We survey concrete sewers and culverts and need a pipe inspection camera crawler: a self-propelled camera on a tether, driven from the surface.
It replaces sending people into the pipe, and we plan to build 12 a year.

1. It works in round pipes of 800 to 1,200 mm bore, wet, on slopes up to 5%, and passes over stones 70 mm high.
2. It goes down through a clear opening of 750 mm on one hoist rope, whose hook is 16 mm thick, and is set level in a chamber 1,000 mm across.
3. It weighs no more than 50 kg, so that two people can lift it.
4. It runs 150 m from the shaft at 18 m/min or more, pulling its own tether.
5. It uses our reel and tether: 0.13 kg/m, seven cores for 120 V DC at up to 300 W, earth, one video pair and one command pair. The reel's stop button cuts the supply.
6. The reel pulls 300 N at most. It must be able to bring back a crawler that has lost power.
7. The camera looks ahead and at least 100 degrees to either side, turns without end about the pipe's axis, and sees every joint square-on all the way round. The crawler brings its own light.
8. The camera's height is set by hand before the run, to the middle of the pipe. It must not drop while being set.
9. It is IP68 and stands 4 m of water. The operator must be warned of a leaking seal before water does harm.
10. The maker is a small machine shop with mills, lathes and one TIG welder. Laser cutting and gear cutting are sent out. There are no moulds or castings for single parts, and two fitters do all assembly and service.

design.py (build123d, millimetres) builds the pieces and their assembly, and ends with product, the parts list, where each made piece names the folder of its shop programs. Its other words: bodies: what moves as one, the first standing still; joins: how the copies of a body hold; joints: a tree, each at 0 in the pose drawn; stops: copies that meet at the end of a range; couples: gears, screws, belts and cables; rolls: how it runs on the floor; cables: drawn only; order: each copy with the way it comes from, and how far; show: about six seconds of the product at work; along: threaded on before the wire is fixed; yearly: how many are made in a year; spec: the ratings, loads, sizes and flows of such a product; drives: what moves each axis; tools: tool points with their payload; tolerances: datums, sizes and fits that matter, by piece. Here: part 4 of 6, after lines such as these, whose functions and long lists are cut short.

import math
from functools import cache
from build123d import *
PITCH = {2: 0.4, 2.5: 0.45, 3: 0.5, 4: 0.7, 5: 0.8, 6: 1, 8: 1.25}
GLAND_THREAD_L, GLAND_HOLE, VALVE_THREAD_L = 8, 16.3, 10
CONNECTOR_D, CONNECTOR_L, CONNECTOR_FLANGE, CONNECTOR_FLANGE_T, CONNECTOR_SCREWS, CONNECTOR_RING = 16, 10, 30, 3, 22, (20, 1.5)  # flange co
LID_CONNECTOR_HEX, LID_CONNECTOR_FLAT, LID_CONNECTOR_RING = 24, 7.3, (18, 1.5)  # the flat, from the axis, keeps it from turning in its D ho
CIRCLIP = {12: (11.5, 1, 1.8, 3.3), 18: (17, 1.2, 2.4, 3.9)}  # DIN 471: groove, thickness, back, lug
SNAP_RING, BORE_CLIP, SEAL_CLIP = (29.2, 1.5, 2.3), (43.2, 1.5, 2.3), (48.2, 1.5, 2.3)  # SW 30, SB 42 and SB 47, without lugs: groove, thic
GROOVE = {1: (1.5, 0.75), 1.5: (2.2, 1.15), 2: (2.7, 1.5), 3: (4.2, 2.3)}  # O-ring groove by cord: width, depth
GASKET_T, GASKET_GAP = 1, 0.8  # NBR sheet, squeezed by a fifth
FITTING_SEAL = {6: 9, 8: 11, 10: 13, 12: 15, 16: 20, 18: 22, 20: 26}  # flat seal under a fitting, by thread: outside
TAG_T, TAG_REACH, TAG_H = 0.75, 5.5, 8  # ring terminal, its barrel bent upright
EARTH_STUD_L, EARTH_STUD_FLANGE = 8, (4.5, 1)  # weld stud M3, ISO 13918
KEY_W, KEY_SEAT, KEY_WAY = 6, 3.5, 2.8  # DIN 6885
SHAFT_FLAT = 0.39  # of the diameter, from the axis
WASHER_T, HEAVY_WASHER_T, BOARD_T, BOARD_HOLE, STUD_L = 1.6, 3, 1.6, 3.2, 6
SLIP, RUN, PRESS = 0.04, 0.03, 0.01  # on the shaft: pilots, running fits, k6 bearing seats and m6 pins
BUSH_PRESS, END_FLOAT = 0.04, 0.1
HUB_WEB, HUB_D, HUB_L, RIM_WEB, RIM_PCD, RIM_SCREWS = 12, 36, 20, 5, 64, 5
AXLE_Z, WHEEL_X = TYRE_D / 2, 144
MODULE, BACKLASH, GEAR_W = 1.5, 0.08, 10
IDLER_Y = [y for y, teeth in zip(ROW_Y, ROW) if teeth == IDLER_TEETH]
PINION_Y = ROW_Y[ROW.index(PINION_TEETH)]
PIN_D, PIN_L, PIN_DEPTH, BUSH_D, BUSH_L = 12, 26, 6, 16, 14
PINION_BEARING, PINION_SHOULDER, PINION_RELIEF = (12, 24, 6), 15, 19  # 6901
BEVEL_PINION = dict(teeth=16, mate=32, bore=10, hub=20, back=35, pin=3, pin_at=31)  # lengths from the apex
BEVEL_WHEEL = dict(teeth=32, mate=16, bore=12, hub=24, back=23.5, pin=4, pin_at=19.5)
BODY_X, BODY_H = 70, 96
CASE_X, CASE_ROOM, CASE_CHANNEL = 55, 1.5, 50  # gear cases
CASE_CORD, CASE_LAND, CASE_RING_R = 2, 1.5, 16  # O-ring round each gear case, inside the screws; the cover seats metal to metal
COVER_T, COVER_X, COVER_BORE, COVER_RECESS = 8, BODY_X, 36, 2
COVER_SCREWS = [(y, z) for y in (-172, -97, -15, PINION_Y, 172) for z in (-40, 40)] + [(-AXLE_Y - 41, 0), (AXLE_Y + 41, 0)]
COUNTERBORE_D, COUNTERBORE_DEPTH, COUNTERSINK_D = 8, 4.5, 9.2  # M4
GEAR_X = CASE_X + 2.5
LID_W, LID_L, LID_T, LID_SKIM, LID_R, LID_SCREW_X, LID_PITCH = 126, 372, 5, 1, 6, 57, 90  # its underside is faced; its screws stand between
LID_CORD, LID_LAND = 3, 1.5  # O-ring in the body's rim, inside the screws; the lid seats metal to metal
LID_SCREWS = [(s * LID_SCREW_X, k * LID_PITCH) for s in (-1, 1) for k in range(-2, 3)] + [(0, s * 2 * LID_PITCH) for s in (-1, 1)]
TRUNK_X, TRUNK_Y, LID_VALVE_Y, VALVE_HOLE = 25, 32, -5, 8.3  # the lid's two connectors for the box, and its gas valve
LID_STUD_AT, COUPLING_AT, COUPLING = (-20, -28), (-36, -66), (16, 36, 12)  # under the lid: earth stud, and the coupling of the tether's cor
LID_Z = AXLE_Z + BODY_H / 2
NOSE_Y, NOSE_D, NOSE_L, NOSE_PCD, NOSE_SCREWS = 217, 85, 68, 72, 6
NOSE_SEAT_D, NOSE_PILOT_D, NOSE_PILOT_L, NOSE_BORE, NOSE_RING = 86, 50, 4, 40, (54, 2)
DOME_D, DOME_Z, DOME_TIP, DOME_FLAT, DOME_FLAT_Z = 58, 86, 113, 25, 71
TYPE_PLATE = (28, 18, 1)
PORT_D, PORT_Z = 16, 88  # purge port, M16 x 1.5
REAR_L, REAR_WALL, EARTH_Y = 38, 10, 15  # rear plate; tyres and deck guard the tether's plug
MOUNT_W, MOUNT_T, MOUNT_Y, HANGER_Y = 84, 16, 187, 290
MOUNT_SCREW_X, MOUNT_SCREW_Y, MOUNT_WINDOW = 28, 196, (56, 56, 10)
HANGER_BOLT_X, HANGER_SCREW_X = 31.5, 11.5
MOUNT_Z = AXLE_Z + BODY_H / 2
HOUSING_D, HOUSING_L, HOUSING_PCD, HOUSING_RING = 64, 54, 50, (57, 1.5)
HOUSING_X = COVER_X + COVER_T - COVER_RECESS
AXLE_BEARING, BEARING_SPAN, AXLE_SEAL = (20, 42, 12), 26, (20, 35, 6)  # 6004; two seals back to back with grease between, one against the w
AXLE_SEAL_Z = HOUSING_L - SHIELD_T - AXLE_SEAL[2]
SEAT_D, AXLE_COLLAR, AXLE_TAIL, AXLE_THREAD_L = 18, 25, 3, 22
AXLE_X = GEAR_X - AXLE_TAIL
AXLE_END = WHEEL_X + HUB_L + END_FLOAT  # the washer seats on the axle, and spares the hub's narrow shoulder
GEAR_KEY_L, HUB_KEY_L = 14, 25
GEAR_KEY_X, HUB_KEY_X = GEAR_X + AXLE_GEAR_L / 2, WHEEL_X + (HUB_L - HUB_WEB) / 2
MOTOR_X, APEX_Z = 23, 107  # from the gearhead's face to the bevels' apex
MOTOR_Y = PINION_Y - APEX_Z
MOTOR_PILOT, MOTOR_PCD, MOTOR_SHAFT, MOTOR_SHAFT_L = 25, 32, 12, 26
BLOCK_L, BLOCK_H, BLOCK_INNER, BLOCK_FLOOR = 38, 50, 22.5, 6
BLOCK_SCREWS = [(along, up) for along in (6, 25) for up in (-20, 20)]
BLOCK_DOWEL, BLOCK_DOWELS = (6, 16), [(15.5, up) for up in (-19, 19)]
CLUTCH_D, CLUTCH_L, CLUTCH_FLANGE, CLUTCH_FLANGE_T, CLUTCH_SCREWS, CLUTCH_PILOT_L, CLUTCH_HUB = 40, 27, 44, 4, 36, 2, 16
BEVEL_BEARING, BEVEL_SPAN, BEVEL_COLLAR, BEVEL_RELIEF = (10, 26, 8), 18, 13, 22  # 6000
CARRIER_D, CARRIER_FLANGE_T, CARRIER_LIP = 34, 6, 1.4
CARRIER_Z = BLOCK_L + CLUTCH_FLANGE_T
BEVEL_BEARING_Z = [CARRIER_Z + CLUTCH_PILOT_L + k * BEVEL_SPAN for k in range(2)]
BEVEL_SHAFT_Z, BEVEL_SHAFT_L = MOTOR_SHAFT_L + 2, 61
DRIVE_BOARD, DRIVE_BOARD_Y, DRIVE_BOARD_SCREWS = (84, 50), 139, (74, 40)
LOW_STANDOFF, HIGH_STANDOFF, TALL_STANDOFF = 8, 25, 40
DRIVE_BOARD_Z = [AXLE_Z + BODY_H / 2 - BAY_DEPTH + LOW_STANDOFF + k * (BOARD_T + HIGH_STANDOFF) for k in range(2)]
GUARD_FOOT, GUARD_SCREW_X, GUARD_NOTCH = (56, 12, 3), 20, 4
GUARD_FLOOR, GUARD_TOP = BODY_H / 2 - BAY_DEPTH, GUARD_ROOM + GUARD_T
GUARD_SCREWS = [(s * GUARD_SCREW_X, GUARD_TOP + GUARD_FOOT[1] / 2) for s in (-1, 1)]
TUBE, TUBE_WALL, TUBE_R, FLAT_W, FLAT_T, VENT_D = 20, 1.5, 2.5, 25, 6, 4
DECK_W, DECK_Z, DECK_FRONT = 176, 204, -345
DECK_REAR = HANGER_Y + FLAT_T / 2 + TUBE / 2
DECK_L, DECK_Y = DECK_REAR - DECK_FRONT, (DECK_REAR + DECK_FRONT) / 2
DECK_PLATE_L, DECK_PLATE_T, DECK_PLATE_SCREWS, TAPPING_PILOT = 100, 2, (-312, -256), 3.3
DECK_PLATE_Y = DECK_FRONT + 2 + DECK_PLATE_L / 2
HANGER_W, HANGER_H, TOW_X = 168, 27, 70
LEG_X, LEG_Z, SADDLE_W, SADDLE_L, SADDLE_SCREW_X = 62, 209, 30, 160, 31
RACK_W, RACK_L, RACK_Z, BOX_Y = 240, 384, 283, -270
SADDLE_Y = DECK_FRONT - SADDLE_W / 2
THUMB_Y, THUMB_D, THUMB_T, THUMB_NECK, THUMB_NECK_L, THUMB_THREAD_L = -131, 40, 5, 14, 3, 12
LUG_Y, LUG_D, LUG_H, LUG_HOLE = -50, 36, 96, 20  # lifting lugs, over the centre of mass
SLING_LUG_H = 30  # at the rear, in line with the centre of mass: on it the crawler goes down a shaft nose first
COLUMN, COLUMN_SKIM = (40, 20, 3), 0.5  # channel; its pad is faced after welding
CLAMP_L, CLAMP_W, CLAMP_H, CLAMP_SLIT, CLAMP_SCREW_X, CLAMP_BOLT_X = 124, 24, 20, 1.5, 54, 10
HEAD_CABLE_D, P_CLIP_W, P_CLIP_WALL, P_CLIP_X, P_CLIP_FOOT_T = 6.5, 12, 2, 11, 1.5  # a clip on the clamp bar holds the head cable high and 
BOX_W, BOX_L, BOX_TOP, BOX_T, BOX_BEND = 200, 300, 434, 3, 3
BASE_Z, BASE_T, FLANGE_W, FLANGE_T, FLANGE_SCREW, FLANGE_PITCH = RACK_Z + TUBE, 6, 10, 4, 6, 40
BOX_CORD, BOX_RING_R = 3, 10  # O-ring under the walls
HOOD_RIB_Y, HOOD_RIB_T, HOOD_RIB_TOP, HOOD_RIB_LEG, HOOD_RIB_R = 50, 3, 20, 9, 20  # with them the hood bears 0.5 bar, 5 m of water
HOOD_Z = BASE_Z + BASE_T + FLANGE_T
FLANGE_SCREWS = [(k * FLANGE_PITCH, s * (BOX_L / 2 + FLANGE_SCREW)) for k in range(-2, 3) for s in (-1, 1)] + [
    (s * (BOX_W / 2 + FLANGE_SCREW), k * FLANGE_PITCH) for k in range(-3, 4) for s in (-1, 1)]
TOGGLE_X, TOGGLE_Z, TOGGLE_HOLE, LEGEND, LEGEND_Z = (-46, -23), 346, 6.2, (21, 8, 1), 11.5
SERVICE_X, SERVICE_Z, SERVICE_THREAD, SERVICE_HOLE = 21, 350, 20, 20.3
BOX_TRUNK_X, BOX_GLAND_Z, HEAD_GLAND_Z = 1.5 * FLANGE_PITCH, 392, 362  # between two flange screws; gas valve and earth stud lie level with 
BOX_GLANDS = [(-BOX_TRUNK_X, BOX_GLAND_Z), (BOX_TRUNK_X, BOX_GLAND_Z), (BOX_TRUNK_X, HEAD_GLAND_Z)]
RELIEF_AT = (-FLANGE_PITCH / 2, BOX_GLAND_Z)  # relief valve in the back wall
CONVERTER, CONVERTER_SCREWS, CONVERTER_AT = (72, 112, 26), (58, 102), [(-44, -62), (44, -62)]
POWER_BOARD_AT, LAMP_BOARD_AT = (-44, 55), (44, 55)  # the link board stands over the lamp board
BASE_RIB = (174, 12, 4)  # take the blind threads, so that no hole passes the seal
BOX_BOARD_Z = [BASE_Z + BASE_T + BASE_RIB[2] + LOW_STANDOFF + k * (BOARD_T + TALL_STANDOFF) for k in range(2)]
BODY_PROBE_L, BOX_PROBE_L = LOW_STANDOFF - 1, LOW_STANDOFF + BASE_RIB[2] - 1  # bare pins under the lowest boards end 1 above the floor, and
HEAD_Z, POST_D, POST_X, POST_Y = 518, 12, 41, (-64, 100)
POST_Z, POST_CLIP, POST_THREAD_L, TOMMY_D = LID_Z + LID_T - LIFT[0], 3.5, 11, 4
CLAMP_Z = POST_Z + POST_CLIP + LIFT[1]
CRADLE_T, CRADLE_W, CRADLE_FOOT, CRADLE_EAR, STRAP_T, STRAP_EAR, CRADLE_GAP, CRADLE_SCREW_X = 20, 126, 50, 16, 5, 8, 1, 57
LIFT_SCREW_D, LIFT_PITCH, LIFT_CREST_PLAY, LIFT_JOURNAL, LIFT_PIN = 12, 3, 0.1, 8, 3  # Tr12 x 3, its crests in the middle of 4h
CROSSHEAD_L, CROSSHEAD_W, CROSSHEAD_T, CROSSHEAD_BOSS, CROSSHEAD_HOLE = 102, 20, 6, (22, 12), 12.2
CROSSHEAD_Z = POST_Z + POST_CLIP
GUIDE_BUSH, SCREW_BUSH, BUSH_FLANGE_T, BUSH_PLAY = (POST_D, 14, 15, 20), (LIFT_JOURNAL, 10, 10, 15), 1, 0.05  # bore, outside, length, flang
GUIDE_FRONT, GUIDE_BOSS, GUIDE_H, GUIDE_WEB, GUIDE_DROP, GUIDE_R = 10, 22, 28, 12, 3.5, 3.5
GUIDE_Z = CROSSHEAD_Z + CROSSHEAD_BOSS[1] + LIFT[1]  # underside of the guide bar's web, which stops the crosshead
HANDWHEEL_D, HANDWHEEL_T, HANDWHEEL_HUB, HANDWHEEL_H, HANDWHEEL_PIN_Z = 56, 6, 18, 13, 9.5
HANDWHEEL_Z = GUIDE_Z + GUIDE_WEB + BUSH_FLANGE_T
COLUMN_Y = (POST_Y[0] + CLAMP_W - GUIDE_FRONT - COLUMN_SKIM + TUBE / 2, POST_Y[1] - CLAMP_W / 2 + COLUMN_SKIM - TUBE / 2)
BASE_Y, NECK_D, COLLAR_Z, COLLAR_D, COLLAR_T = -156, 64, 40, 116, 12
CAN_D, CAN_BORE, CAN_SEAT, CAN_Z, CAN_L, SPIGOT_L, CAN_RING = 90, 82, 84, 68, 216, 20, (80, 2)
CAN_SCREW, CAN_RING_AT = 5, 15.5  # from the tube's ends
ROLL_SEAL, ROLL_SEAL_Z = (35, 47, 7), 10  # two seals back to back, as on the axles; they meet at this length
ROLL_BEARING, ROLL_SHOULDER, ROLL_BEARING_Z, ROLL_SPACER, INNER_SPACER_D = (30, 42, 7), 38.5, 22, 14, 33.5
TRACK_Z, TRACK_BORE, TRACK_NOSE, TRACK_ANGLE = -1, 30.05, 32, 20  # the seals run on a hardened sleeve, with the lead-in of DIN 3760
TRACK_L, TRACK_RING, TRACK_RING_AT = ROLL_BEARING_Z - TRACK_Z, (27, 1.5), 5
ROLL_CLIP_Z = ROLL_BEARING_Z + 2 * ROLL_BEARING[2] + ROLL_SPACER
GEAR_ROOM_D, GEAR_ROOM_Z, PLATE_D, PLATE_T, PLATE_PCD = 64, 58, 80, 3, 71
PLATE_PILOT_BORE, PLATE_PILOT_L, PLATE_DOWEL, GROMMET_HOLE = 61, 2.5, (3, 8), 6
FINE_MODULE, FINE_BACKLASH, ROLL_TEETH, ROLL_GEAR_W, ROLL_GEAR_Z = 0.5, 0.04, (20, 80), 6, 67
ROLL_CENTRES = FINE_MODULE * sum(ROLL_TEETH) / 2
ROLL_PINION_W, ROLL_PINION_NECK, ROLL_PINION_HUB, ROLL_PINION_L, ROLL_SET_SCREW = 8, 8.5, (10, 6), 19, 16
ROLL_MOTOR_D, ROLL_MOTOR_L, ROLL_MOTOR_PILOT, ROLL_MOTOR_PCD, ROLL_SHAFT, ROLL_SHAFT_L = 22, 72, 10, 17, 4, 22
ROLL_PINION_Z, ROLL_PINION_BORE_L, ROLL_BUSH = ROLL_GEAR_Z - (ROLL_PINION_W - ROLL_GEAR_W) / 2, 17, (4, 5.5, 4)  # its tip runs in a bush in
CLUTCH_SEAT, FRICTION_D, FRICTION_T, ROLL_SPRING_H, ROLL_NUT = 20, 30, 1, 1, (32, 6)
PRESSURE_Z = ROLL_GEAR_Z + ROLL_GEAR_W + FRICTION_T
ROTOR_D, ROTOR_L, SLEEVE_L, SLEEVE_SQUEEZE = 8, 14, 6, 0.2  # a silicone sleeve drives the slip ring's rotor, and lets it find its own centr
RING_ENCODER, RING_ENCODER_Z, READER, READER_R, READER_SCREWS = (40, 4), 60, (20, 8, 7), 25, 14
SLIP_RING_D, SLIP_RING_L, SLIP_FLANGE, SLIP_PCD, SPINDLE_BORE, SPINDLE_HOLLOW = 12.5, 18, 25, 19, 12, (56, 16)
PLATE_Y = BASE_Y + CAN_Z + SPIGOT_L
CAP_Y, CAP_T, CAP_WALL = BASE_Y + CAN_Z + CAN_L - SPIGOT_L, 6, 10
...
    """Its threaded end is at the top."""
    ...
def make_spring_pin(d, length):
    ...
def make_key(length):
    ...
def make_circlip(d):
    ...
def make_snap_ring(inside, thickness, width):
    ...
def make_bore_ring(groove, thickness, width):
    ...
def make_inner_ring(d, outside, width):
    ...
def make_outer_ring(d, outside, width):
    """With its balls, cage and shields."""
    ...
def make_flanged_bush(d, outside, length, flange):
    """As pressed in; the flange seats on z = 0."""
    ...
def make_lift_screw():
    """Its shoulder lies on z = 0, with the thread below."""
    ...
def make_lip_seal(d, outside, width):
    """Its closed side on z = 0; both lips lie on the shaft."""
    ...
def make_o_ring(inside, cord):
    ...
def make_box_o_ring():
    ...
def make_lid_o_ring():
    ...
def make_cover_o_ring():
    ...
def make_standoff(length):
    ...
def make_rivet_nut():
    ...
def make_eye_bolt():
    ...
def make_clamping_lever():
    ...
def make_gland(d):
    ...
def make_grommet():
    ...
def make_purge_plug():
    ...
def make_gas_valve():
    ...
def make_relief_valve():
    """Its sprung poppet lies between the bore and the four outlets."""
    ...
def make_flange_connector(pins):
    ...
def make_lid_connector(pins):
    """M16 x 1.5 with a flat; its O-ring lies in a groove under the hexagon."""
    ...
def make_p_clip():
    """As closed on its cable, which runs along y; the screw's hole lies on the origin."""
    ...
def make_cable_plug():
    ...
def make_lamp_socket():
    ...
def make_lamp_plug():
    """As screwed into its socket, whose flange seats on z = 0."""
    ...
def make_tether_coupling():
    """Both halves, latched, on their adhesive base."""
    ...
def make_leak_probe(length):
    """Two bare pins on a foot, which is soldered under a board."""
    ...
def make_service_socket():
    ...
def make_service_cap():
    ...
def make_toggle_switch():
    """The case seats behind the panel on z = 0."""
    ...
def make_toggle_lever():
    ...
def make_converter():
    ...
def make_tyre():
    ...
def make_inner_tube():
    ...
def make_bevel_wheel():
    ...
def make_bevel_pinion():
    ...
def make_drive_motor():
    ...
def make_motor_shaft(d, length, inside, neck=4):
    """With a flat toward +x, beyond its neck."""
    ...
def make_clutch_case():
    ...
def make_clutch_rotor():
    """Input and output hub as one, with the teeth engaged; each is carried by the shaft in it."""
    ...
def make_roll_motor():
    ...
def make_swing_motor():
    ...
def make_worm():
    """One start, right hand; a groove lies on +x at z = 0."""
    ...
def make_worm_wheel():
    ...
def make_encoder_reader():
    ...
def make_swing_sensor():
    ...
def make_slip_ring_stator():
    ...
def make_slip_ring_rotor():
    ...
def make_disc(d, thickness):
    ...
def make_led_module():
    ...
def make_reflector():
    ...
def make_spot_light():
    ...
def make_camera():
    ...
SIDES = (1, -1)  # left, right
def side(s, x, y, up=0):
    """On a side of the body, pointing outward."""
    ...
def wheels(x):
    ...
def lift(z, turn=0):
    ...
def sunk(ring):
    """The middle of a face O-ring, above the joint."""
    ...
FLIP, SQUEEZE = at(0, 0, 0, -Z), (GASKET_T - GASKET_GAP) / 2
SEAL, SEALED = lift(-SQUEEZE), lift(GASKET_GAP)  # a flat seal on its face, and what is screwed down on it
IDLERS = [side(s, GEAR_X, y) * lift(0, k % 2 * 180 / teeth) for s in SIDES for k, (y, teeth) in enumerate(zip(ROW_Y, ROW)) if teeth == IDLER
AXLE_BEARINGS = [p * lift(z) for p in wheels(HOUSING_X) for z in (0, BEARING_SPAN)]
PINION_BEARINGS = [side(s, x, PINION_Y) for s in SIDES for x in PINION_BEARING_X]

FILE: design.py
BLOCKS = [at(s * MOTOR_X, MOTOR_Y, AXLE_Z, Y, s * X) for s in SIDES]
BEVELS = [at(s * MOTOR_X, PINION_Y, AXLE_Z, -Y) for s in SIDES]
NOSE, REAR = at(0, -NOSE_Y, AXLE_Z, -Y), at(0, NOSE_Y, AXLE_Z, Y)
BEVEL_BEARINGS = [p * lift(z) for p in BLOCKS for z in BEVEL_BEARING_Z]
PURGE, TETHER = NOSE * lift(DOME_TIP), REAR * lift(REAR_L)
LID_PORTS = [Pos(s * TRUNK_X, TRUNK_Y, LID_Z + LID_T) for s in (-1, 1)]  # 120 V up to the box, 48 V back
GUARD = Pos(0, PINION_Y, AXLE_Z)
TETHER_COUPLING = at(*COUPLING_AT, LID_Z, -Z)
DRIVE_BOARD_HOLES = [(x, DRIVE_BOARD_Y + y) for x, y in corners(*DRIVE_BOARD_SCREWS)]
HANGERS = [at(0, s * (HANGER_Y + FLAT_T), MOUNT_Z + MOUNT_T / 2, s * Y) for s in (-1, 1)]  # their outer faces

DECK, RACK = Pos(0, DECK_Y, DECK_Z + TUBE / 2), Pos(0, BOX_Y, RACK_Z + TUBE / 2)
GUIDE, CLAMP = Pos(0, POST_Y[0], GUIDE_Z), Pos(0, POST_Y[1], CLAMP_Z + CLAMP_H / 2)
GUIDE_BUSHES = [GUIDE * at(s * POST_X, 0, z, way) for z, way in ((GUIDE_H - GUIDE_DROP, Z), (-GUIDE_DROP, -Z)) for s in (-1, 1)]
CLAMP_BOLTS = [GUIDE * at(s * CLAMP_BOLT_X, -GUIDE_FRONT, GUIDE_WEB / 2, -Y) for s in (-1, 1)] + [CLAMP * at(s * CLAMP_BOLT_X, CLAMP_W / 2, 0, Y) for s in (-1, 1)]
HANDWHEEL, P_CLIP = Pos(0, POST_Y[0], HANDWHEEL_Z), CLAMP * lift(CLAMP_H / 2)
RACK_SCREWS = [Pos(x, BOX_Y + y, BASE_Z) for x, y in EAR_HOLES] + [at(s * SADDLE_SCREW_X, SADDLE_Y, RACK_Z, -Z) for s in (-1, 1)]
THUMBS = [at(s * RACK_W / 2, THUMB_Y, RACK_Z + TUBE / 2, s * X) for s in SIDES]

FLOOR, HOOD, BOX_FRONT, BOX_BACK = Pos(0, BOX_Y, BASE_Z + BASE_T), Pos(0, BOX_Y, HOOD_Z), BOX_Y - BOX_L / 2, BOX_Y + BOX_L / 2
BED = FLOOR * lift(BASE_RIB[2])
STUDS = [at(*LID_STUD_AT, LID_Z, -Z), at(0, BOX_BACK - BOX_T, HEAD_GLAND_Z, -Y)]
EARTHS = [REAR * at(0, EARTH_Y, REAR_L - REAR_WALL, -Z, Y), BED * Pos(*EARTH_HOLE) * Rot(0, 0, 180), *(p * lift(EARTH_STUD_FLANGE[1]) for p in STUDS)]
TOGGLES = [at(x, BOX_FRONT + BOX_T + GASKET_GAP, TOGGLE_Z, -Y) for x in TOGGLE_X]
SERVICE = at(SERVICE_X, BOX_FRONT, SERVICE_Z, -Y)
GLANDS, RELIEF = [at(x, BOX_BACK, z, Y) for x, z in BOX_GLANDS], at(RELIEF_AT[0], BOX_BACK, RELIEF_AT[1], Y)
DRIVE_BOARDS = [Pos(0, DRIVE_BOARD_Y, z) for z in DRIVE_BOARD_Z]
POWER_BOARD, LAMP_BOARD, LINK_BOARD = (Pos(x, BOX_Y + y, BOX_BOARD_Z[k]) for (x, y), k in ((POWER_BOARD_AT, 0), (LAMP_BOARD_AT, 0), (LAMP_BOARD_AT, 1)))

POSTS = [Pos(s * POST_X, y, POST_Z) for y in POST_Y for s in (-1, 1)]
CRADLES = [at(0, y, HEAD_Z, -Y) for y in POST_Y]
BASE, CAN, CAP, PLATE = (at(0, y, HEAD_Z, Y) for y in (BASE_Y, BASE_Y + CAN_Z, CAP_Y, PLATE_Y))
CAP_FACE, HEAD_BOARD = CAP * lift(SPIGOT_L + CAP_T), CAP * lift(-LOW_STANDOFF - BOARD_T)

HEAD_PORT, LAMP_PORTS = CAP_FACE * Pos(0, HEAD_CONNECTOR_R), [CAP_FACE * p for p in CAP_PORTS]
GAS_PORTS = [Pos(0, LID_VALVE_Y, LID_Z + LID_T), CAP_FACE * Pos(0, -CAP_PORT_R), at(-BOX_TRUNK_X, BOX_BACK, HEAD_GLAND_Z, Y)]
ROLL_BEARINGS = [BASE * lift(z) for z in (ROLL_BEARING_Z, ROLL_CLIP_Z - ROLL_BEARING[2])]
ROLL_MOTOR = PLATE * at(0, -ROLL_CENTRES, PLATE_T, -Z)
ROLL_PINION = BASE * Pos(0, -ROLL_CENTRES, ROLL_PINION_Z)
RING, BRACKET = at(0, BASE_Y + COLLAR_Z, HEAD_Z, -Y), at(0, LAMP_Y, HEAD_Z, -Y)
LAMPS = [BRACKET * p for p in LAMP_PLACES]
BEZELS = [p * Rot(0, 0, a + b) for p, a, b in zip(LAMPS, LAMP_ANGLES, BEZEL_ANGLES)]
LAMP_GLANDS = [p * at(0, -LAMP_GLAND_R, 0, -Z) for p in LAMPS]

FORK, SPINDLE = Pos(0, SWING_Y, HEAD_Z), at(0, SPINDLE_Y, HEAD_Z, Y)
CHEEKS = [FORK, FORK * FLIP]
SWING_MOTOR, WORM = FORK * at(WORM_X, SWING_MOTOR_Y, WORM_Z, -Y, -X), FORK * at(WORM_X, 0, WORM_Z, Y)
FORK_BOARD = FORK * at(0, FORK_ROOM_Y + LOW_STANDOFF, 0, Y)
SPOTS = [FORK * at(s * SPOT_X, -SPOT_Y, 0, -Y) for s in (-1, 1)]
FACE, BACK = FORK * at(0, -DRUM_FACE, 0, -Y), FORK * at(0, DRUM_FACE, 0, Y)

if __name__ == "__main__":
    assembly = Compound(children=[
        Pos(0, 0, AXLE_Z) * make_body(),  # Body-1
        *[side(s, BODY_X - GROOVE[CASE_CORD][1] / 2, 0) * make_cover_o_ring() for s in SIDES],  # Cover O-ring
        *[side(s, COVER_X, 0) * make_gear_cover() for s in SIDES],  # Gear cover
        *[side(s, COVER_X + COVER_T - COUNTERBORE_DEPTH, y, z) * make_cap_screw(4, 12) for s in SIDES for y, z in COVER_SCREWS],  # Cover screw
        Pos(0, 0, LID_Z - GROOVE[LID_CORD][1] / 2) * make_lid_o_ring(),  # Lid O-ring-1
        Pos(0, 0, LID_Z) * make_lid(),  # Lid-1
        *[Pos(x, y, LID_Z + LID_T) * make_button_screw(4, 12) for x, y in LID_SCREWS],  # Lid screw
        NOSE * make_nose(),  # Nose-1
        REAR * make_rear_plate(),  # Rear plate-1
        *[p * sunk(NOSE_RING) * make_o_ring(*NOSE_RING) for p in (NOSE, REAR)],  # End O-ring
        *[NOSE * Pos(x, y, NOSE_L) * make_cap_screw(6, 80) for x, y in polar(NOSE_PCD, NOSE_SCREWS, 30)],  # End screw
        *[REAR * Pos(x, y, REAR_L) * make_cap_screw(6, 50) for x, y in polar(NOSE_PCD, NOSE_SCREWS, 30)],  # Rear screw
        NOSE * at(0, DOME_FLAT, DOME_FLAT_Z + 1 + TYPE_PLATE[1] / 2, Y) * make_type_plate(),  # Type plate-1
        PURGE * SEAL * make_fitting_seal(PORT_D),  # Port seal-1
        PURGE * SEALED * make_purge_plug(),  # Purge plug-1
        *[p * FLIP * sunk(CONNECTOR_RING) * make_o_ring(*CONNECTOR_RING) for p in (TETHER, HEAD_PORT)],  # Connector O-ring
        TETHER * make_flange_connector(7),  # Tether connector-1
        *[p * Pos(x, y, CONNECTOR_FLANGE_T) * make_cap_screw(3, 8) for p in (TETHER, HEAD_PORT) for x, y in corners(CONNECTOR_SCREWS, CONNECTOR_SCREWS)],  # Connector screw
        TETHER_COUPLING * make_tether_coupling(),  # Tether coupling-1
        *[p * sunk(LID_CONNECTOR_RING) * make_o_ring(*LID_CONNECTOR_RING) for p in LID_PORTS],  # Lid connector O-ring
        LID_PORTS[0] * make_lid_connector(7),  # Supply connector-1
        LID_PORTS[0] * make_cable_plug(),  # Supply plug-1
        LID_PORTS[1] * make_lid_connector(4),  # Drive connector-1
        LID_PORTS[1] * make_cable_plug(),  # Drive plug-1
        *[p * lift(-LID_T) * FLIP * make_nut(16, 19, 2.8) for p in LID_PORTS],  # Connector nut
        *[p * SEAL * make_fitting_seal(8) for p in GAS_PORTS],  # Valve seal
        *[p * SEALED * make_gas_valve() for p in GAS_PORTS],  # Gas valve
        *[p * lift(-wall) * FLIP * make_nut(8, 11, 2.5) for p, wall in zip(GAS_PORTS[::2], (LID_T, BOX_T))],  # Valve nut
        *[p * make_earth_tag() for p in EARTHS],  # Earth tag
        *[p * lift(TAG_T) * make_cap_screw(3, 6) for p in EARTHS[:2]],  # Earth screw
        *[p * make_earth_stud() for p in STUDS],  # Earth stud
        *[p * lift(TAG_T) * make_nut(3, 5.5, 2.4) for p in EARTHS[2:]],  # Earth nut
        *[Rot(0, 0, a) * Pos(0, MOUNT_Y, MOUNT_Z) * make_mount_block() for a in (180, 0)],  # Mount block
        *[Pos(x, y, MOUNT_Z + MOUNT_T) * make_cap_screw(8, 30) for x, y in corners(2 * MOUNT_SCREW_X, 2 * MOUNT_SCREW_Y)],  # Mount screw

        *[p * make_drive_block() for p in BLOCKS],  # Drive block
        *[side(s, CASE_X - COUNTERBORE_DEPTH, MOTOR_Y + y, z) * make_cap_screw(4, 12) for s in SIDES for y, z in BLOCK_SCREWS],  # Block screw
        *[side(s, CASE_X - BLOCK_DOWEL[1], MOTOR_Y + y, z) * make_pull_dowel() for s in SIDES for y, z in BLOCK_DOWELS],  # Block dowel
        *[p * make_drive_motor() for p in BLOCKS],  # Drive motor
        *[p * make_motor_shaft(MOTOR_SHAFT, MOTOR_SHAFT_L, 11.9) for p in BLOCKS],  # Drive motor shaft
        *[p * Pos(x, y, BLOCK_FLOOR) * make_cap_screw(4, 12) for p in BLOCKS for x, y in polar(MOTOR_PCD, 4, 45)],  # Motor screw
        *[p * lift(BLOCK_L) * make_clutch_case() for p in BLOCKS],  # Clutch case
        *[p * lift(BLOCK_L) * make_clutch_rotor() for p in BLOCKS],  # Clutch rotor
        *[p * lift(CARRIER_Z) * make_bevel_carrier() for p in BLOCKS],  # Bevel carrier
        *[p * Pos(x, y, CARRIER_Z + CARRIER_FLANGE_T) * make_cap_screw(3, 16) for p in BLOCKS for x, y in corners(CLUTCH_SCREWS, CLUTCH_SCREWS)],  # Clutch screw
        *[p * lift(BEVEL_SHAFT_Z) * make_bevel_shaft() for p in BLOCKS],  # Bevel shaft
        *[p * make_inner_ring(*BEVEL_BEARING) for p in BEVEL_BEARINGS],  # Bevel bearing inner
        *[p * make_outer_ring(*BEVEL_BEARING) for p in BEVEL_BEARINGS],  # Bevel bearing outer
        *[p * make_bevel_pinion() for p in BEVELS],  # Bevel pinion
        *[p * at(0, 0, BEVEL_PINION["pin_at"], Y) * make_spring_pin(BEVEL_PINION["pin"], BEVEL_PINION["hub"]) for p in BEVELS],  # Bevel pinion pin
        *[side(s, MOTOR_X, PINION_Y) * make_bevel_wheel() for s in SIDES],  # Bevel wheel
        *[side(s, MOTOR_X, PINION_Y) * at(0, 0, BEVEL_WHEEL["pin_at"], Y) * make_spring_pin(BEVEL_WHEEL["pin"], BEVEL_WHEEL["hub"]) for s in SIDES],  # Bevel wheel pin
        *[side(s, PINION_X, PINION_Y) * make_pinion_shaft() for s in SIDES],  # Pinion shaft
        *[p * make_inner_ring(*PINION_BEARING) for p in PINION_BEARINGS],  # Pinion bearing inner
        *[p * make_outer_ring(*PINION_BEARING) for p in PINION_BEARINGS],  # Pinion bearing outer
        *[side(s, CASE_X - PIN_DEPTH, y) * make_pin(PIN_D + PRESS, PIN_L) for s in SIDES for y in IDLER_Y],  # Idler pin
        *[p * make_idler() for p in IDLERS],  # Idler
        *[p * lift((GEAR_W - BUSH_L) / 2) * make_idler_bush() for p in IDLERS],  # Idler bush
        GUARD * make_bevel_guard(),  # Bevel guard-1
        *[GUARD * Pos(x, y, GUARD_FLOOR + GUARD_FOOT[2]) * make_cap_screw(3, 8) for x, y in GUARD_SCREWS],  # Guard screw

        *[p * make_axle_housing() for p in wheels(HOUSING_X)],  # Axle housing
        *[p * sunk(HOUSING_RING) * make_o_ring(*HOUSING_RING) for p in wheels(HOUSING_X)],  # Housing O-ring
        *[p * at(x, y, 0.12, -Z) * make_countersunk_screw(4, 14) for p in wheels(COVER_X) for x, y in polar(HOUSING_PCD, 4, 45)],  # Housing screw
        *[p * make_axle() for p in wheels(AXLE_X)],  # Axle
        *[p * make_inner_ring(*AXLE_BEARING) for p in AXLE_BEARINGS],  # Axle bearing inner
        *[p * make_outer_ring(*AXLE_BEARING) for p in AXLE_BEARINGS],  # Axle bearing outer
        *[p * way * make_lip_seal(*AXLE_SEAL) for p in wheels(HOUSING_X + AXLE_SEAL_Z) for way in (Location(), FLIP)],  # Axle seal
        *[p * make_axle_gear() for p in wheels(GEAR_X)],  # Axle gear
        *[p * at(SEAT_D / 2 - KEY_SEAT, 0, 0, X, Z) * make_key(GEAR_KEY_L) for p in wheels(GEAR_KEY_X)],  # Gear key
        *[p * make_circlip(SEAT_D) for p in wheels(GEAR_X - CIRCLIP[SEAT_D][1])],  # Axle circlip
        *[p * at(SEAT_D / 2 - KEY_SEAT, 0, 0, X, Z) * make_key(HUB_KEY_L) for p in wheels(HUB_KEY_X)],  # Hub key
        *[p * make_wheel_hub() for p in wheels(WHEEL_X)],  # Wheel hub
        *[p * make_outer_rim() for p in wheels(WHEEL_X)],  # Outer rim
        *[p * Pos(x, y, RIM_WEB) * make_cap_screw(6, 16) for p in wheels(WHEEL_X) for x, y in polar(RIM_PCD, RIM_SCREWS, 180 / RIM_SCREWS)],  # Rim screw
        *[p * make_tyre() for p in wheels(WHEEL_X)],  # Tyre
        *[p * make_inner_tube() for p in wheels(WHEEL_X)],  # Inner tube
        *[p * make_washer(8.4, 24, 2) for p in wheels(AXLE_END)],  # Axle washer
        *[p * make_hex_bolt(8, 20) for p in wheels(AXLE_END + 2)],  # Axle bolt

        *[Pos(x, y, DRIVE_BOARD_Z[0] - LOW_STANDOFF) * make_standoff(LOW_STANDOFF) for x, y in DRIVE_BOARD_HOLES],  # Body standoff
        *[Pos(x, y, DRIVE_BOARD_Z[0] + BOARD_T) * make_standoff(HIGH_STANDOFF) for x, y in DRIVE_BOARD_HOLES],  # Drive board standoff
        *[p * make_drive_board() for p in DRIVE_BOARDS],  # Drive board
        DRIVE_BOARDS[0] * FLIP * make_leak_probe(BODY_PROBE_L),  # Body probe-1
        *[Pos(x, y, DRIVE_BOARD_Z[1] + BOARD_T) * make_cap_screw(3, 6) for x, y in DRIVE_BOARD_HOLES],  # Drive board screw

        *[DECK * at(s * (DECK_W - TUBE) / 2, 0, 0, -s * Z, Y) * make_deck_rail() for s in SIDES],  # Deck rail
        *[DECK * Rot(0, 0, a) * Pos(0, (DECK_L - TUBE) / 2) * make_deck_end() for a in (180, 0)],  # Deck end
        *[DECK * Pos(0, y - DECK_Y) * make_deck_cross() for y in (-HANGER_Y - FLAT_T / 2, *COLUMN_Y)],  # Deck cross
        at(0, -HANGER_Y, MOUNT_Z + MOUNT_T / 2, -Y) * make_front_hanger(),  # Front hanger-1
        at(0, HANGER_Y + FLAT_T, MOUNT_Z + MOUNT_T / 2, -Y) * make_rear_hanger(),  # Rear hanger-1
        *[p * Pos(s * HANGER_BOLT_X, 0) * make_washer(8.4, 16, WASHER_T) for p in HANGERS for s in (-1, 1)],  # Hanger washer
        *[p * Pos(s * HANGER_BOLT_X, 0, WASHER_T) * make_hex_bolt(8, 25) for p in HANGERS for s in (-1, 1)],  # Hanger bolt
        *[p * Pos(s * HANGER_SCREW_X, 0) * make_cap_screw(5, 16) for p in HANGERS for s in (-1, 1)],  # Hanger screw
        *[HANGERS[1] * Pos(s * TOW_X, 0) * make_eye_bolt() for s in (-1, 1)],  # Towing eye
        *[HANGERS[1] * at(s * TOW_X, 0, -FLAT_T, -Z) * make_nut(8, 13, 6.8) for s in (-1, 1)],  # Towing nut
        *[Pos(x, DECK_FRONT - FLAT_T / 2, LEG_Z) * make_leg() for x in (-LEG_X, 0, LEG_X)],  # Leg
        Pos(0, SADDLE_Y, RACK_Z - FLAT_T / 2) * make_saddle(),  # Saddle-1
        *[Pos(s * (DECK_W + FLAT_T) / 2, THUMB_Y) * lift(DECK_Z, 90) * make_stanchion() for s in SIDES],  # Stanchion
        *[at(x, LUG_Y, DECK_Z + LUG_H, X) * make_lifting_lug() for x in (DECK_W / 2, -DECK_W / 2 - FLAT_T)],  # Lifting lug
        at(-FLAT_T / 2, DECK_REAR + SLING_LUG_H, DECK_Z + TUBE / 2, X, -Z) * make_sling_lug(),  # Sling lug-1
        Pos(0, COLUMN_Y[0] - TUBE / 2, DECK_Z + TUBE) * make_front_column(),  # Front column-1
        Pos(0, COLUMN_Y[1] + TUBE / 2) * lift(DECK_Z + TUBE, 180) * make_column(),  # Column-1
        Pos(0, DECK_PLATE_Y, DECK_Z + TUBE) * make_deck_plate(),  # Deck plate-1
        *[Pos(s * (DECK_W - TUBE) / 2, y, DECK_Z + TUBE + DECK_PLATE_T) * make_tapping_screw(4.2, 9.5, 8, 3.1) for y in DECK_PLATE_SCREWS for s in SIDES],  # Deck screw
        GUIDE * make_guide_bar(),  # Guide bar-1
        *[p * make_flanged_bush(*GUIDE_BUSH) for p in GUIDE_BUSHES],  # Guide bush
        GUIDE * lift(GUIDE_WEB) * make_flanged_bush(*SCREW_BUSH),  # Screw bush-1
        GUIDE * lift(-END_FLOAT) * make_lift_screw(),  # Lift screw-1
        HANDWHEEL * make_handwheel(),  # Handwheel-1
        HANDWHEEL * at(0, 0, HANDWHEEL_PIN_Z, Y) * make_spring_pin(LIFT_PIN, HANDWHEEL_HUB),  # Handwheel pin-1
        CLAMP * make_clamp_bar(),  # Clamp bar-1
        *[p * make_cap_screw(6, 35) for p in CLAMP_BOLTS],  # Clamp bar screw
        *[p * at(0, 0, COLUMN_SKIM - CLAMP_W - COLUMN[2], -Z) * make_nut(6, 10, 7) for p in CLAMP_BOLTS],  # Clamp bar nut
        *[CLAMP * at(s * CLAMP_SCREW_X, CLAMP_W / 2, 0, Y, -Z) * make_clamping_lever() for s in (-1, 1)],  # Clamping lever
        P_CLIP * make_p_clip(),  # Cable clip-1
        P_CLIP * lift(P_CLIP_FOOT_T) * make_cap_screw(5, 10),  # Cable clip screw-1

        *[RACK * at(s * (RACK_W - TUBE) / 2, 0, 0, -s * Z, Y) * make_rack_rail() for s in SIDES],  # Rack rail
        *[RACK * Rot(0, 0, a) * Pos(0, (RACK_L - TUBE) / 2) * make_rack_end() for a in (180, 0)],  # Rack end
        RACK * Pos(0, SADDLE_Y - BOX_Y) * make_rack_cross(),  # Rack cross-1
        *[p * lift(-TUBE) * make_rack_bush() for p in THUMBS],  # Rack bush
        *[p * make_thumb_screw() for p in THUMBS],  # Thumb screw
        *[p * make_rivet_nut() for p in RACK_SCREWS],  # Rivet nut
        *[p * lift(BASE_T) * make_washer(6.4, 17, HEAVY_WASHER_T) for p in RACK_SCREWS],  # Rack washer
        *[p * lift(BASE_T + HEAVY_WASHER_T) * make_hex_bolt(6, 20) for p in RACK_SCREWS],  # Rack bolt

        Pos(0, BOX_Y, BASE_Z) * make_box_base(),  # Box base-1
        FLOOR * lift(-GROOVE[BOX_CORD][1] / 2) * make_box_o_ring(),  # Box O-ring-1
        FLOOR * make_box_flange(),  # Box flange-1
        HOOD * make_box_wrap(),  # Box wrap-1
        *[HOOD * at(x, 0, 0, X) * make_box_side() for x in (BOX_W / 2 - BOX_T, -BOX_W / 2)],  # Box side
        *[HOOD * at(0, s * HOOD_RIB_Y + HOOD_RIB_T / 2, 0, -Y) * make_box_rib() for s in (-1, 1)],  # Box rib
        *[HOOD * Pos(x, y) * make_cap_screw(3, 8) for x, y in FLANGE_SCREWS],  # Flange screw
        *[p * make_toggle_switch() for p in TOGGLES],  # Toggle switch
        *[p * make_toggle_lever() for p in TOGGLES],  # Toggle lever
        *[p * SEAL * make_fitting_seal(6) for p in TOGGLES],  # Toggle seal
        *[p * SEALED * lift(BOX_T) * make_nut(6, 8, 2) for p in TOGGLES],  # Toggle nut
        *[p * SEALED * Pos(0, s * LEGEND_Z, BOX_T) * make_legend_plate() for p in TOGGLES for s in (-1, 1)],  # Legend plate
        SERVICE * SEAL * make_fitting_seal(SERVICE_THREAD),  # Service seal-1
        SERVICE * SEALED * make_service_socket(),  # Service socket-1
        SERVICE * at(0, 0, -BOX_T, -Z) * make_nut(SERVICE_THREAD, 24, 3),  # Service nut-1
        SERVICE * SEALED * make_service_cap(),  # Service cap-1
        *[p * SEAL * make_fitting_seal(16) for p in GLANDS],  # Trunk gland seal
        *[p * SEALED * make_gland(16) for p in GLANDS],  # Trunk gland
        *[p * lift(-BOX_T) * FLIP * make_nut(16, 19, 2.8) for p in (*GLANDS, RELIEF)],  # Gland nut
        RELIEF * SEAL * make_fitting_seal(16),  # Relief valve seal-1
        RELIEF * SEALED * make_relief_valve(),  # Relief valve-1
        BED * Pos(*CONVERTER_AT[0]) * make_converter(),  # Drive converter-1
        BED * Pos(*CONVERTER_AT[1]) * make_converter(),  # Service converter-1
        *[BED * Pos(x, y, 3) * make_cap_screw(4, 8) for x, y in CONVERTER_HOLES],  # Converter screw
        *[BED * Pos(x, y) * make_standoff(LOW_STANDOFF) for x, y in BOX_BOARD_HOLES],  # Box standoff
        *[Pos(x, BOX_Y + y, BOX_BOARD_Z[0] + BOARD_T) * make_standoff(TALL_STANDOFF) for x, y in BOX_BOARD_HOLES[4:]],  # Link board standoff
        POWER_BOARD * make_power_board(),  # Power board-1
        LAMP_BOARD * make_lamp_board(),  # Lamp board-1
        LAMP_BOARD * FLIP * make_leak_probe(BOX_PROBE_L),  # Box probe-1
        LINK_BOARD * make_link_board(),  # Link board-1
        *[Pos(x, BOX_Y + y, BOX_BOARD_Z[k // 4] + BOARD_T) * make_cap_screw(3, 6) for k, (x, y) in enumerate(BOX_BOARD_HOLES)],  # Box board screw

        *[p * make_post() for p in POSTS],  # Post
        *[p * lift(z) * make_circlip(POST_D) for z, posts in ((POST_CLIP - CIRCLIP[POST_D][1], POSTS), (POST_CLIP + CROSSHEAD_T, POSTS[:2])) for p in posts],  # Post circlip
        Pos(0, POST_Y[0], CROSSHEAD_Z) * make_crosshead(),  # Crosshead-1
        *[p * make_cradle() for p in CRADLES],  # Cradle
        *[p * make_strap() for p in CRADLES],  # Strap
        *[p * at(s * CRADLE_SCREW_X, CRADLE_GAP / 2 + STRAP_EAR, 0, Y) * make_cap_screw(5, 20) for p in CRADLES for s in (-1, 1)],  # Strap screw
        CAN * make_camera_tube(),  # Camera tube-1
        *[CAN * lift(z) * make_o_ring(*CAN_RING) for z in (CAN_RING_AT, CAN_L - CAN_RING_AT)],  # Tube O-ring
        *[CAN * p * make_button_screw(4, 8) for z in (CAN_SCREW, CAN_L - CAN_SCREW) for p in radial(CAN_D, z, 4)],  # Tube screw
        CAP * make_end_cap(),  # End cap-1
        HEAD_PORT * make_flange_connector(14),  # Head connector-1
        HEAD_PORT * make_cable_plug(),  # Head plug-1
        *[p * SEAL * make_fitting_seal(LAMP_SOCKET_THREAD) for p in LAMP_PORTS],  # Lamp socket seal
        *[p * SEALED * make_lamp_socket() for p in LAMP_PORTS],  # Lamp socket
        *[p * SEALED * make_lamp_plug() for p in LAMP_PORTS],  # Lamp plug
        *[CAP * at(x, y, 0, -Z) * make_standoff(LOW_STANDOFF) for x, y in polar(PLATE_PCD, 4, 45)],  # Head standoff
        HEAD_BOARD * make_head_board(),  # Head board-1
        *[HEAD_BOARD * at(x, y, 0, -Z) * make_cap_screw(3, 6) for x, y in polar(PLATE_PCD, 4, 45)],  # Head board screw

        BASE * make_head_base(),  # Head base-1
        *[BASE * lift(ROLL_SEAL_Z) * way * make_lip_seal(*ROLL_SEAL) for way in (Location(), FLIP)],  # Rotation seal
        BASE * lift(ROLL_SEAL_Z - ROLL_SEAL[2] - SEAL_CLIP[1]) * make_bore_ring(*SEAL_CLIP),  # Seal circlip-1
        *[p * make_inner_ring(*ROLL_BEARING) for p in ROLL_BEARINGS],  # Rotation bearing inner
        *[p * make_outer_ring(*ROLL_BEARING) for p in ROLL_BEARINGS],  # Rotation bearing outer
        BASE * lift(ROLL_BEARING_Z + ROLL_BEARING[2]) * make_bearing_spacer(),  # Bearing spacer-1
        BASE * lift(ROLL_BEARING_Z + ROLL_BEARING[2]) * make_inner_spacer(),  # Inner spacer-1
        BASE * lift(ROLL_CLIP_Z) * make_bore_ring(*BORE_CLIP),  # Bore circlip-1
        BASE * lift(ROLL_CLIP_Z) * make_snap_ring(*SNAP_RING),  # Spindle snap ring-1
        BASE * lift(RING_ENCODER_Z) * make_washer(ROLL_BEARING[0] + SLIP, *RING_ENCODER),  # Encoder ring-1
        BASE * Pos(0, READER_R, GEAR_ROOM_Z) * make_encoder_reader(),  # Encoder reader-1
        *[BASE * Pos(s * READER_SCREWS / 2, READER_R, GEAR_ROOM_Z + READER[2]) * make_cap_screw(2.5, 12) for s in (-1, 1)],  # Reader screw
        *[BASE * lift(z) * make_washer(CLUTCH_SEAT + 0.2, FRICTION_D, FRICTION_T) for z in (ROLL_GEAR_Z - FRICTION_T, ROLL_GEAR_Z + ROLL_GEAR_W)],  # Friction washer
        BASE * lift(ROLL_GEAR_Z, 180 / ROLL_TEETH[1]) * make_roll_gear(),  # Rotation gear-1
        BASE * lift(PRESSURE_Z) * make_pressure_washer(),  # Pressure washer-1
        BASE * lift(SPINDLE_NUT_Z - ROLL_SPRING_H) * make_disc_spring(CLUTCH_SEAT + 0.4, FRICTION_D, 0.6, ROLL_SPRING_H),  # Rotation disc spring-1
        BASE * lift(SPINDLE_NUT_Z) * make_slotted_nut(CLUTCH_SEAT, *ROLL_NUT),  # Spindle nut-1
        PLATE * make_motor_plate(),  # Motor plate-1
        PLATE * Pos(PLATE_PCD / 2, 0, PLATE_T - PLATE_DOWEL[1]) * make_pin(PLATE_DOWEL[0] + PRESS, PLATE_DOWEL[1]),  # Plate dowel-1
        *[PLATE * Pos(x, y, PLATE_T) * make_cap_screw(3, 8) for x, y in polar(PLATE_PCD, 4, 45)],  # Motor plate screw
        PLATE * Pos(0, READER_R) * make_grommet(),  # Grommet-1
        ROLL_MOTOR * make_roll_motor(),  # Rotation motor-1
        ROLL_MOTOR * make_motor_shaft(ROLL_SHAFT, ROLL_SHAFT_L, 7.9),  # Rotation motor shaft-1
        *[ROLL_MOTOR * Pos(x, y, PLATE_T) * make_cap_screw(2.5, 6) for x, y in polar(ROLL_MOTOR_PCD, 2)],  # Rotation motor screw
        ROLL_PINION * make_roll_pinion(),  # Rotation pinion-1
        BASE * Pos(0, -ROLL_CENTRES, GEAR_ROOM_Z - ROLL_BUSH[2]) * make_washer(*ROLL_BUSH),  # Pinion bush-1
        ROLL_PINION * at(SHAFT_FLAT * ROLL_SHAFT + 4, 0, ROLL_SET_SCREW, X) * make_set_screw(3, 4),  # Pinion set screw-1
        PLATE * lift(PLATE_T) * make_slip_ring_stator(),  # Slip ring stator-1
        PLATE * lift(PLATE_T) * make_slip_ring_rotor(),  # Slip ring rotor-1
        PLATE * lift(PLATE_T - ROTOR_L + 1) * make_washer(ROTOR_D - SLEEVE_SQUEEZE, SPINDLE_BORE + SLEEVE_SQUEEZE, SLEEVE_L),  # Rotor sleeve-1
        *[PLATE * Pos(x, y, PLATE_T + 2) * make_cap_screw(2.5, 5) for x, y in polar(SLIP_PCD, 2)],  # Slip ring screw

        RING * make_ring(),  # Ring-1
        BRACKET * make_lamp_bracket(),  # Lamp bracket-1
        *[RING * Pos(x, y, RING_T - RING_POCKET_DEPTH) * make_cap_screw(5, 30) for x, y in polar(RING_PCD, RIBS, 180 / RIBS)],  # Ring screw
        *[BRACKET * p * make_guard_rod() for p in ROD_PLACES],  # Guard rod
        *[BRACKET * p * lift(ROD_L) * make_bumper() for p in ROD_PLACES],  # Bumper
        *[p * make_lamp_body() for p in LAMPS],  # Lamp body
        *[p * at(x, y, -BRACKET_T, -Z) * make_cap_screw(4, 20) for p in LAMPS for x, y in polar(LAMP_PCD, 3, 90)],  # Lamp screw
        *[p * SEAL * make_fitting_seal(12) for p in LAMP_GLANDS],  # Lamp gland seal
        *[p * SEALED * make_gland(12) for p in LAMP_GLANDS],  # Lamp gland
        *[p * lift(LAMP_FLOOR) * make_led_module() for p in LAMPS],  # Lamp LED
        *[p * Pos(s * LED_SCREW_X, 0, LAMP_FLOOR + BOARD_T) * make_button_screw(3, 6) for p in LAMPS for s in (-1, 1)],  # LED screw
        *[p * lift(LAMP_FLOOR + BOARD_T) * make_reflector() for p in LAMPS],  # Reflector
        *[p * lift(z - SQUEEZE) * make_lamp_gasket() for p in LAMPS for z in (LAMP_L, CROSS_Z - GASKET_GAP)],  # Lamp gasket
        *[p * lift(LAMP_L + GASKET_GAP) * make_disc(GLASS_D, GLASS_T) for p in LAMPS],  # Lamp glass
        *[p * lift(CROSS_Z) * make_lamp_cross() for p in BEZELS],  # Lamp cross
        *[p * lift(LAMP_L - BEZEL_SKIRT) * make_lamp_bezel() for p in BEZELS],  # Lamp bezel

        SPINDLE * make_spindle(),  # Spindle-1
        BASE * lift(TRACK_Z) * make_seal_sleeve(),  # Seal sleeve-1
        BASE * lift(TRACK_Z + TRACK_RING_AT) * make_o_ring(*TRACK_RING),  # Sleeve O-ring-1
        SPINDLE * lift(FORK_RING_AT) * make_o_ring(*FORK_RING),  # Fork O-ring-1
        FORK * make_fork(),  # Fork-1
        *[FORK * p * make_button_screw(3, 8) for p in FORK_SCREW_PLACES],  # Fork screw
        *[p * lift(SEAL_Z + TRUNNION_SEAL[2]) * FLIP * make_lip_seal(*TRUNNION_SEAL) for p in CHEEKS],  # Trunnion seal
        *[p * lift(SEAL_Z + TRUNNION_SEAL[2]) * make_inner_ring(*TRUNNION_BEARING) for p in CHEEKS],  # Trunnion bearing inner
        *[p * lift(SEAL_Z + TRUNNION_SEAL[2]) * make_outer_ring(*TRUNNION_BEARING) for p in CHEEKS],  # Trunnion bearing outer
        *[p * lift(BOSS_Z) * make_fork_cap() for p in CHEEKS],  # Fork cap
        *[p * lift(BOSS_Z) * sunk(CAP_RING) * make_o_ring(*CAP_RING) for p in CHEEKS],  # Cap O-ring
        *[p * Pos(x, y, BOSS_Z + CAP_SCREW_SEAT) * make_button_screw(2.5, 8) for p in CHEEKS for x, y in polar(CAP_PCD, 4)],  # Cap screw
        FORK * lift(BOSS_Z + CAP_ROOM[1]) * make_swing_sensor(),  # Swing sensor-1
        FORK * at(0, STOP_R, STOP_DOG[1] - FORK_GAP - STOP_L, -Z) * make_stop_screw(),  # Stop screw-1
        SWING_MOTOR * make_swing_motor(),  # Swing motor-1
        SWING_MOTOR * make_motor_shaft(SWING_SHAFT, SWING_SHAFT_L, 7.9, SWING_MOTOR_Y - WORM_TAIL_Y),  # Swing motor shaft-1
        FORK * Pos(WORM_X, MOTOR_SET_SCREW_Y, WORM_Z + (SWING_MOTOR_D - SLIP) / 2 + 4) * make_set_screw(3, 4),  # Motor set screw-1
        SWING_MOTOR * lift(SWING_MOTOR_Y) * make_worm(),  # Worm-1
        WORM * make_worm_shaft(),  # Worm shaft-1
        WORM * at(0, 0, WORM_PIN_Y, Y) * make_spring_pin(*WORM_PIN),  # Worm pin-1
        WORM * lift(NOSE_BEARING_Y) * make_inner_ring(*NOSE_BEARING),  # Worm nose bearing inner-1
        WORM * lift(NOSE_BEARING_Y) * make_outer_ring(*NOSE_BEARING),  # Worm nose bearing outer-1
        WORM * lift(WORM_BEARING_Y) * make_inner_ring(*WORM_BEARING),  # Worm bearing inner-1
        WORM * lift(WORM_BEARING_Y) * make_outer_ring(*WORM_BEARING),  # Worm bearing outer-1
        WORM * lift(WORM_RING_Y) * make_worm_ring(),  # Worm ring-1
        *[FORK_BOARD * Pos(x, y, -LOW_STANDOFF) * make_standoff(LOW_STANDOFF) for x, y in polar(FORK_BOARD_PCD, 2)],  # Fork standoff
        FORK_BOARD * make_fork_board(),  # Fork board-1
        *[FORK_BOARD * Pos(x, y, BOARD_T) * make_cap_screw(3, 6) for x, y in polar(FORK_BOARD_PCD, 2)],  # Fork board screw
        FORK * lift(WORM_Z) * make_worm_wheel(),  # Worm wheel-1
        FORK * lift(WHEEL_Z + WHEEL_W) * make_disc_spring(8.2, 16, 0.6, SWING_SPRING_H),  # Swing disc spring-1
        FORK * lift(WHEEL_Z + WHEEL_W + SWING_SPRING_H) * make_slotted_nut(TRUNNION_THREAD, 11, 2),  # Trunnion nut-1
        FORK * lift(TRUNNION_TOP - MAGNET[1]) * make_disc(*MAGNET),  # Swing magnet-1
        CHEEKS[0] * make_drive_trunnion(),  # Drive trunnion-1
        CHEEKS[0] * at(-TRUNNION_PIN[1] / 2, 0, TRUNNION_PIN_Z, X) * make_pin(TRUNNION_PIN[0] + PRESS, TRUNNION_PIN[1]),  # Trunnion pin-1
        CHEEKS[1] * make_wire_trunnion(),  # Wire trunnion-1
        CHEEKS[1] * lift((TRUNNION_THREAD_Z + TRUNNION_LAND_Z) / 2) * make_o_ring(*TRUNNION_RING),  # Trunnion O-ring-1

        FORK * make_drum(),  # Drum-1
        *[p * SEAL * make_fitting_seal(SPOT_THREAD) for p in SPOTS],  # Spot seal
        *[p * SEALED * make_spot_light() for p in SPOTS],  # Spot light
        *[p * FLIP * sunk(WINDOW_RING) * make_o_ring(*WINDOW_RING) for p in (FACE * lift(-GASKET_GAP - WINDOW_T), BACK)],  # Drum O-ring
        FACE * lift(-GASKET_GAP - WINDOW_T) * make_disc(WINDOW_D, WINDOW_T),  # Window-1
        FACE * lift(-GASKET_GAP - SQUEEZE) * make_window_gasket(),  # Window gasket-1
        FACE * make_drum_bezel(),  # Drum bezel-1
        BACK * make_drum_back(),  # Drum back-1
        *[p * Pos(x, y, t) * make_button_screw(2.5, 8) for p, t in ((FACE, FACE_T), (BACK, BACK_T)) for x, y in corners(FACE_SCREWS, FACE_SCREWS)],  # Drum screw
        BACK * FLIP * lift(BACK_PILOT) * make_camera(),  # Camera-1
        *[BACK * Pos(s * CAMERA_SCREW_X, 0, BACK_T) * make_washer(2.7, 6, 0.5) for s in (-1, 1)],  # Sealing washer
        *[BACK * Pos(s * CAMERA_SCREW_X, 0, BACK_T + 0.5) * make_button_screw(2.5, 12) for s in (-1, 1)],  # Camera screw
    ])


# ---- Product
ALUMINIUM, SHEET, STAINLESS, FREE_STAINLESS = "aluminium 6061-T6", "aluminium 5052-H32", "stainless steel 304", "stainless steel 303"
GEAR_STEEL, SHAFT_STEEL, AXLE_STEEL = "case-hardening steel 16MnCr5", "alloy steel 42CrMo4", "stainless steel 420"
NBR, BRASS, BRONZE, ACETAL = "rubber NBR", "brass C360", "phosphor bronze", "acetal (POM)"
GREY, BLUISH, BRIGHT, FRAME_COAT, BOX_COAT = "#55585c paint", "#56677f paint", "aluminium", "#33353a paint", "#0c0c10 paint"


def thread(male, d, pitch, start, end):
    """Between two heights on z, or two points."""
    point = lambda p: list(p) if isinstance(p, tuple) else [0, 0, p]
    return {"male": male, "d": d, "pitch": pitch, "from": point(start), "to": point(end)}


def made(material, finish, *names, **more):
    return {name: {"folder": name.lower().replace(" ", "_"), "material": material, "finish": finish, **more} for name in names}


def standard(size, *names):
    return {name: {"bought": size} for name in names}


def stainless(size, *names):
    return {name: {"bought": size, "material": STAINLESS, "finish": "stainless steel"} for name in names}


def bought(what, material, finish, grams, *threads, **more):
    return {"bought": what, "material": material, "finish": finish, "grams": grams, **({"threads": list(threads)} if threads else {}), **more}


def standoff(length, grams):
    return bought(f"brass board pillar M3, {length} long, stud and tapped end", "brass", "brass", grams,
                  thread(True, 3, 0.5, 0, -STUD_L), thread(False, 3, 0.5, length, length - STUD_L))


def gland(d, cable, grams):
    return bought(f"brass cable gland M{d} x 1.5, long thread, cable {cable} mm, IP68", "brass", "nickel", grams, thread(True, d, 1.5, 0, -GLAND_THREAD_L))


def connector(what, *threads):
    return bought(what, "stainless steel 316", "stainless steel", 44, *threads)


def cable_plug(what):
    return bought(what, "stainless steel 316", "black rubber", 40, thread(False, *PLUG_THREAD, 8, 16))


def flanged_bush(sizes, grams):
    return bought("flanged plain bush {} x {} x {}, flange {}, plastic".format(*sizes), ACETAL, "black plastic", grams)


def dowel(d, length, grams):
    return bought(f"dowel pin ISO 2338 {d} m6 x {length}, stainless", STAINLESS, "stainless steel", grams)


def fitting_seal(d, *names):
    return dict.fromkeys(names, bought(f"flat sealing washer {d} x {FITTING_SEAL[d]} x {GASKET_T}, nbr", NBR, "black rubber", 0.1))


def circlip(what, grams):
    return bought(what, "spring steel", "blackened steel", grams, flexible=True)


def tapped_face(d, places, depth):
    return [thread(False, d, PITCH[d], (x, y, 0), (x, y, depth)) for x, y in places]
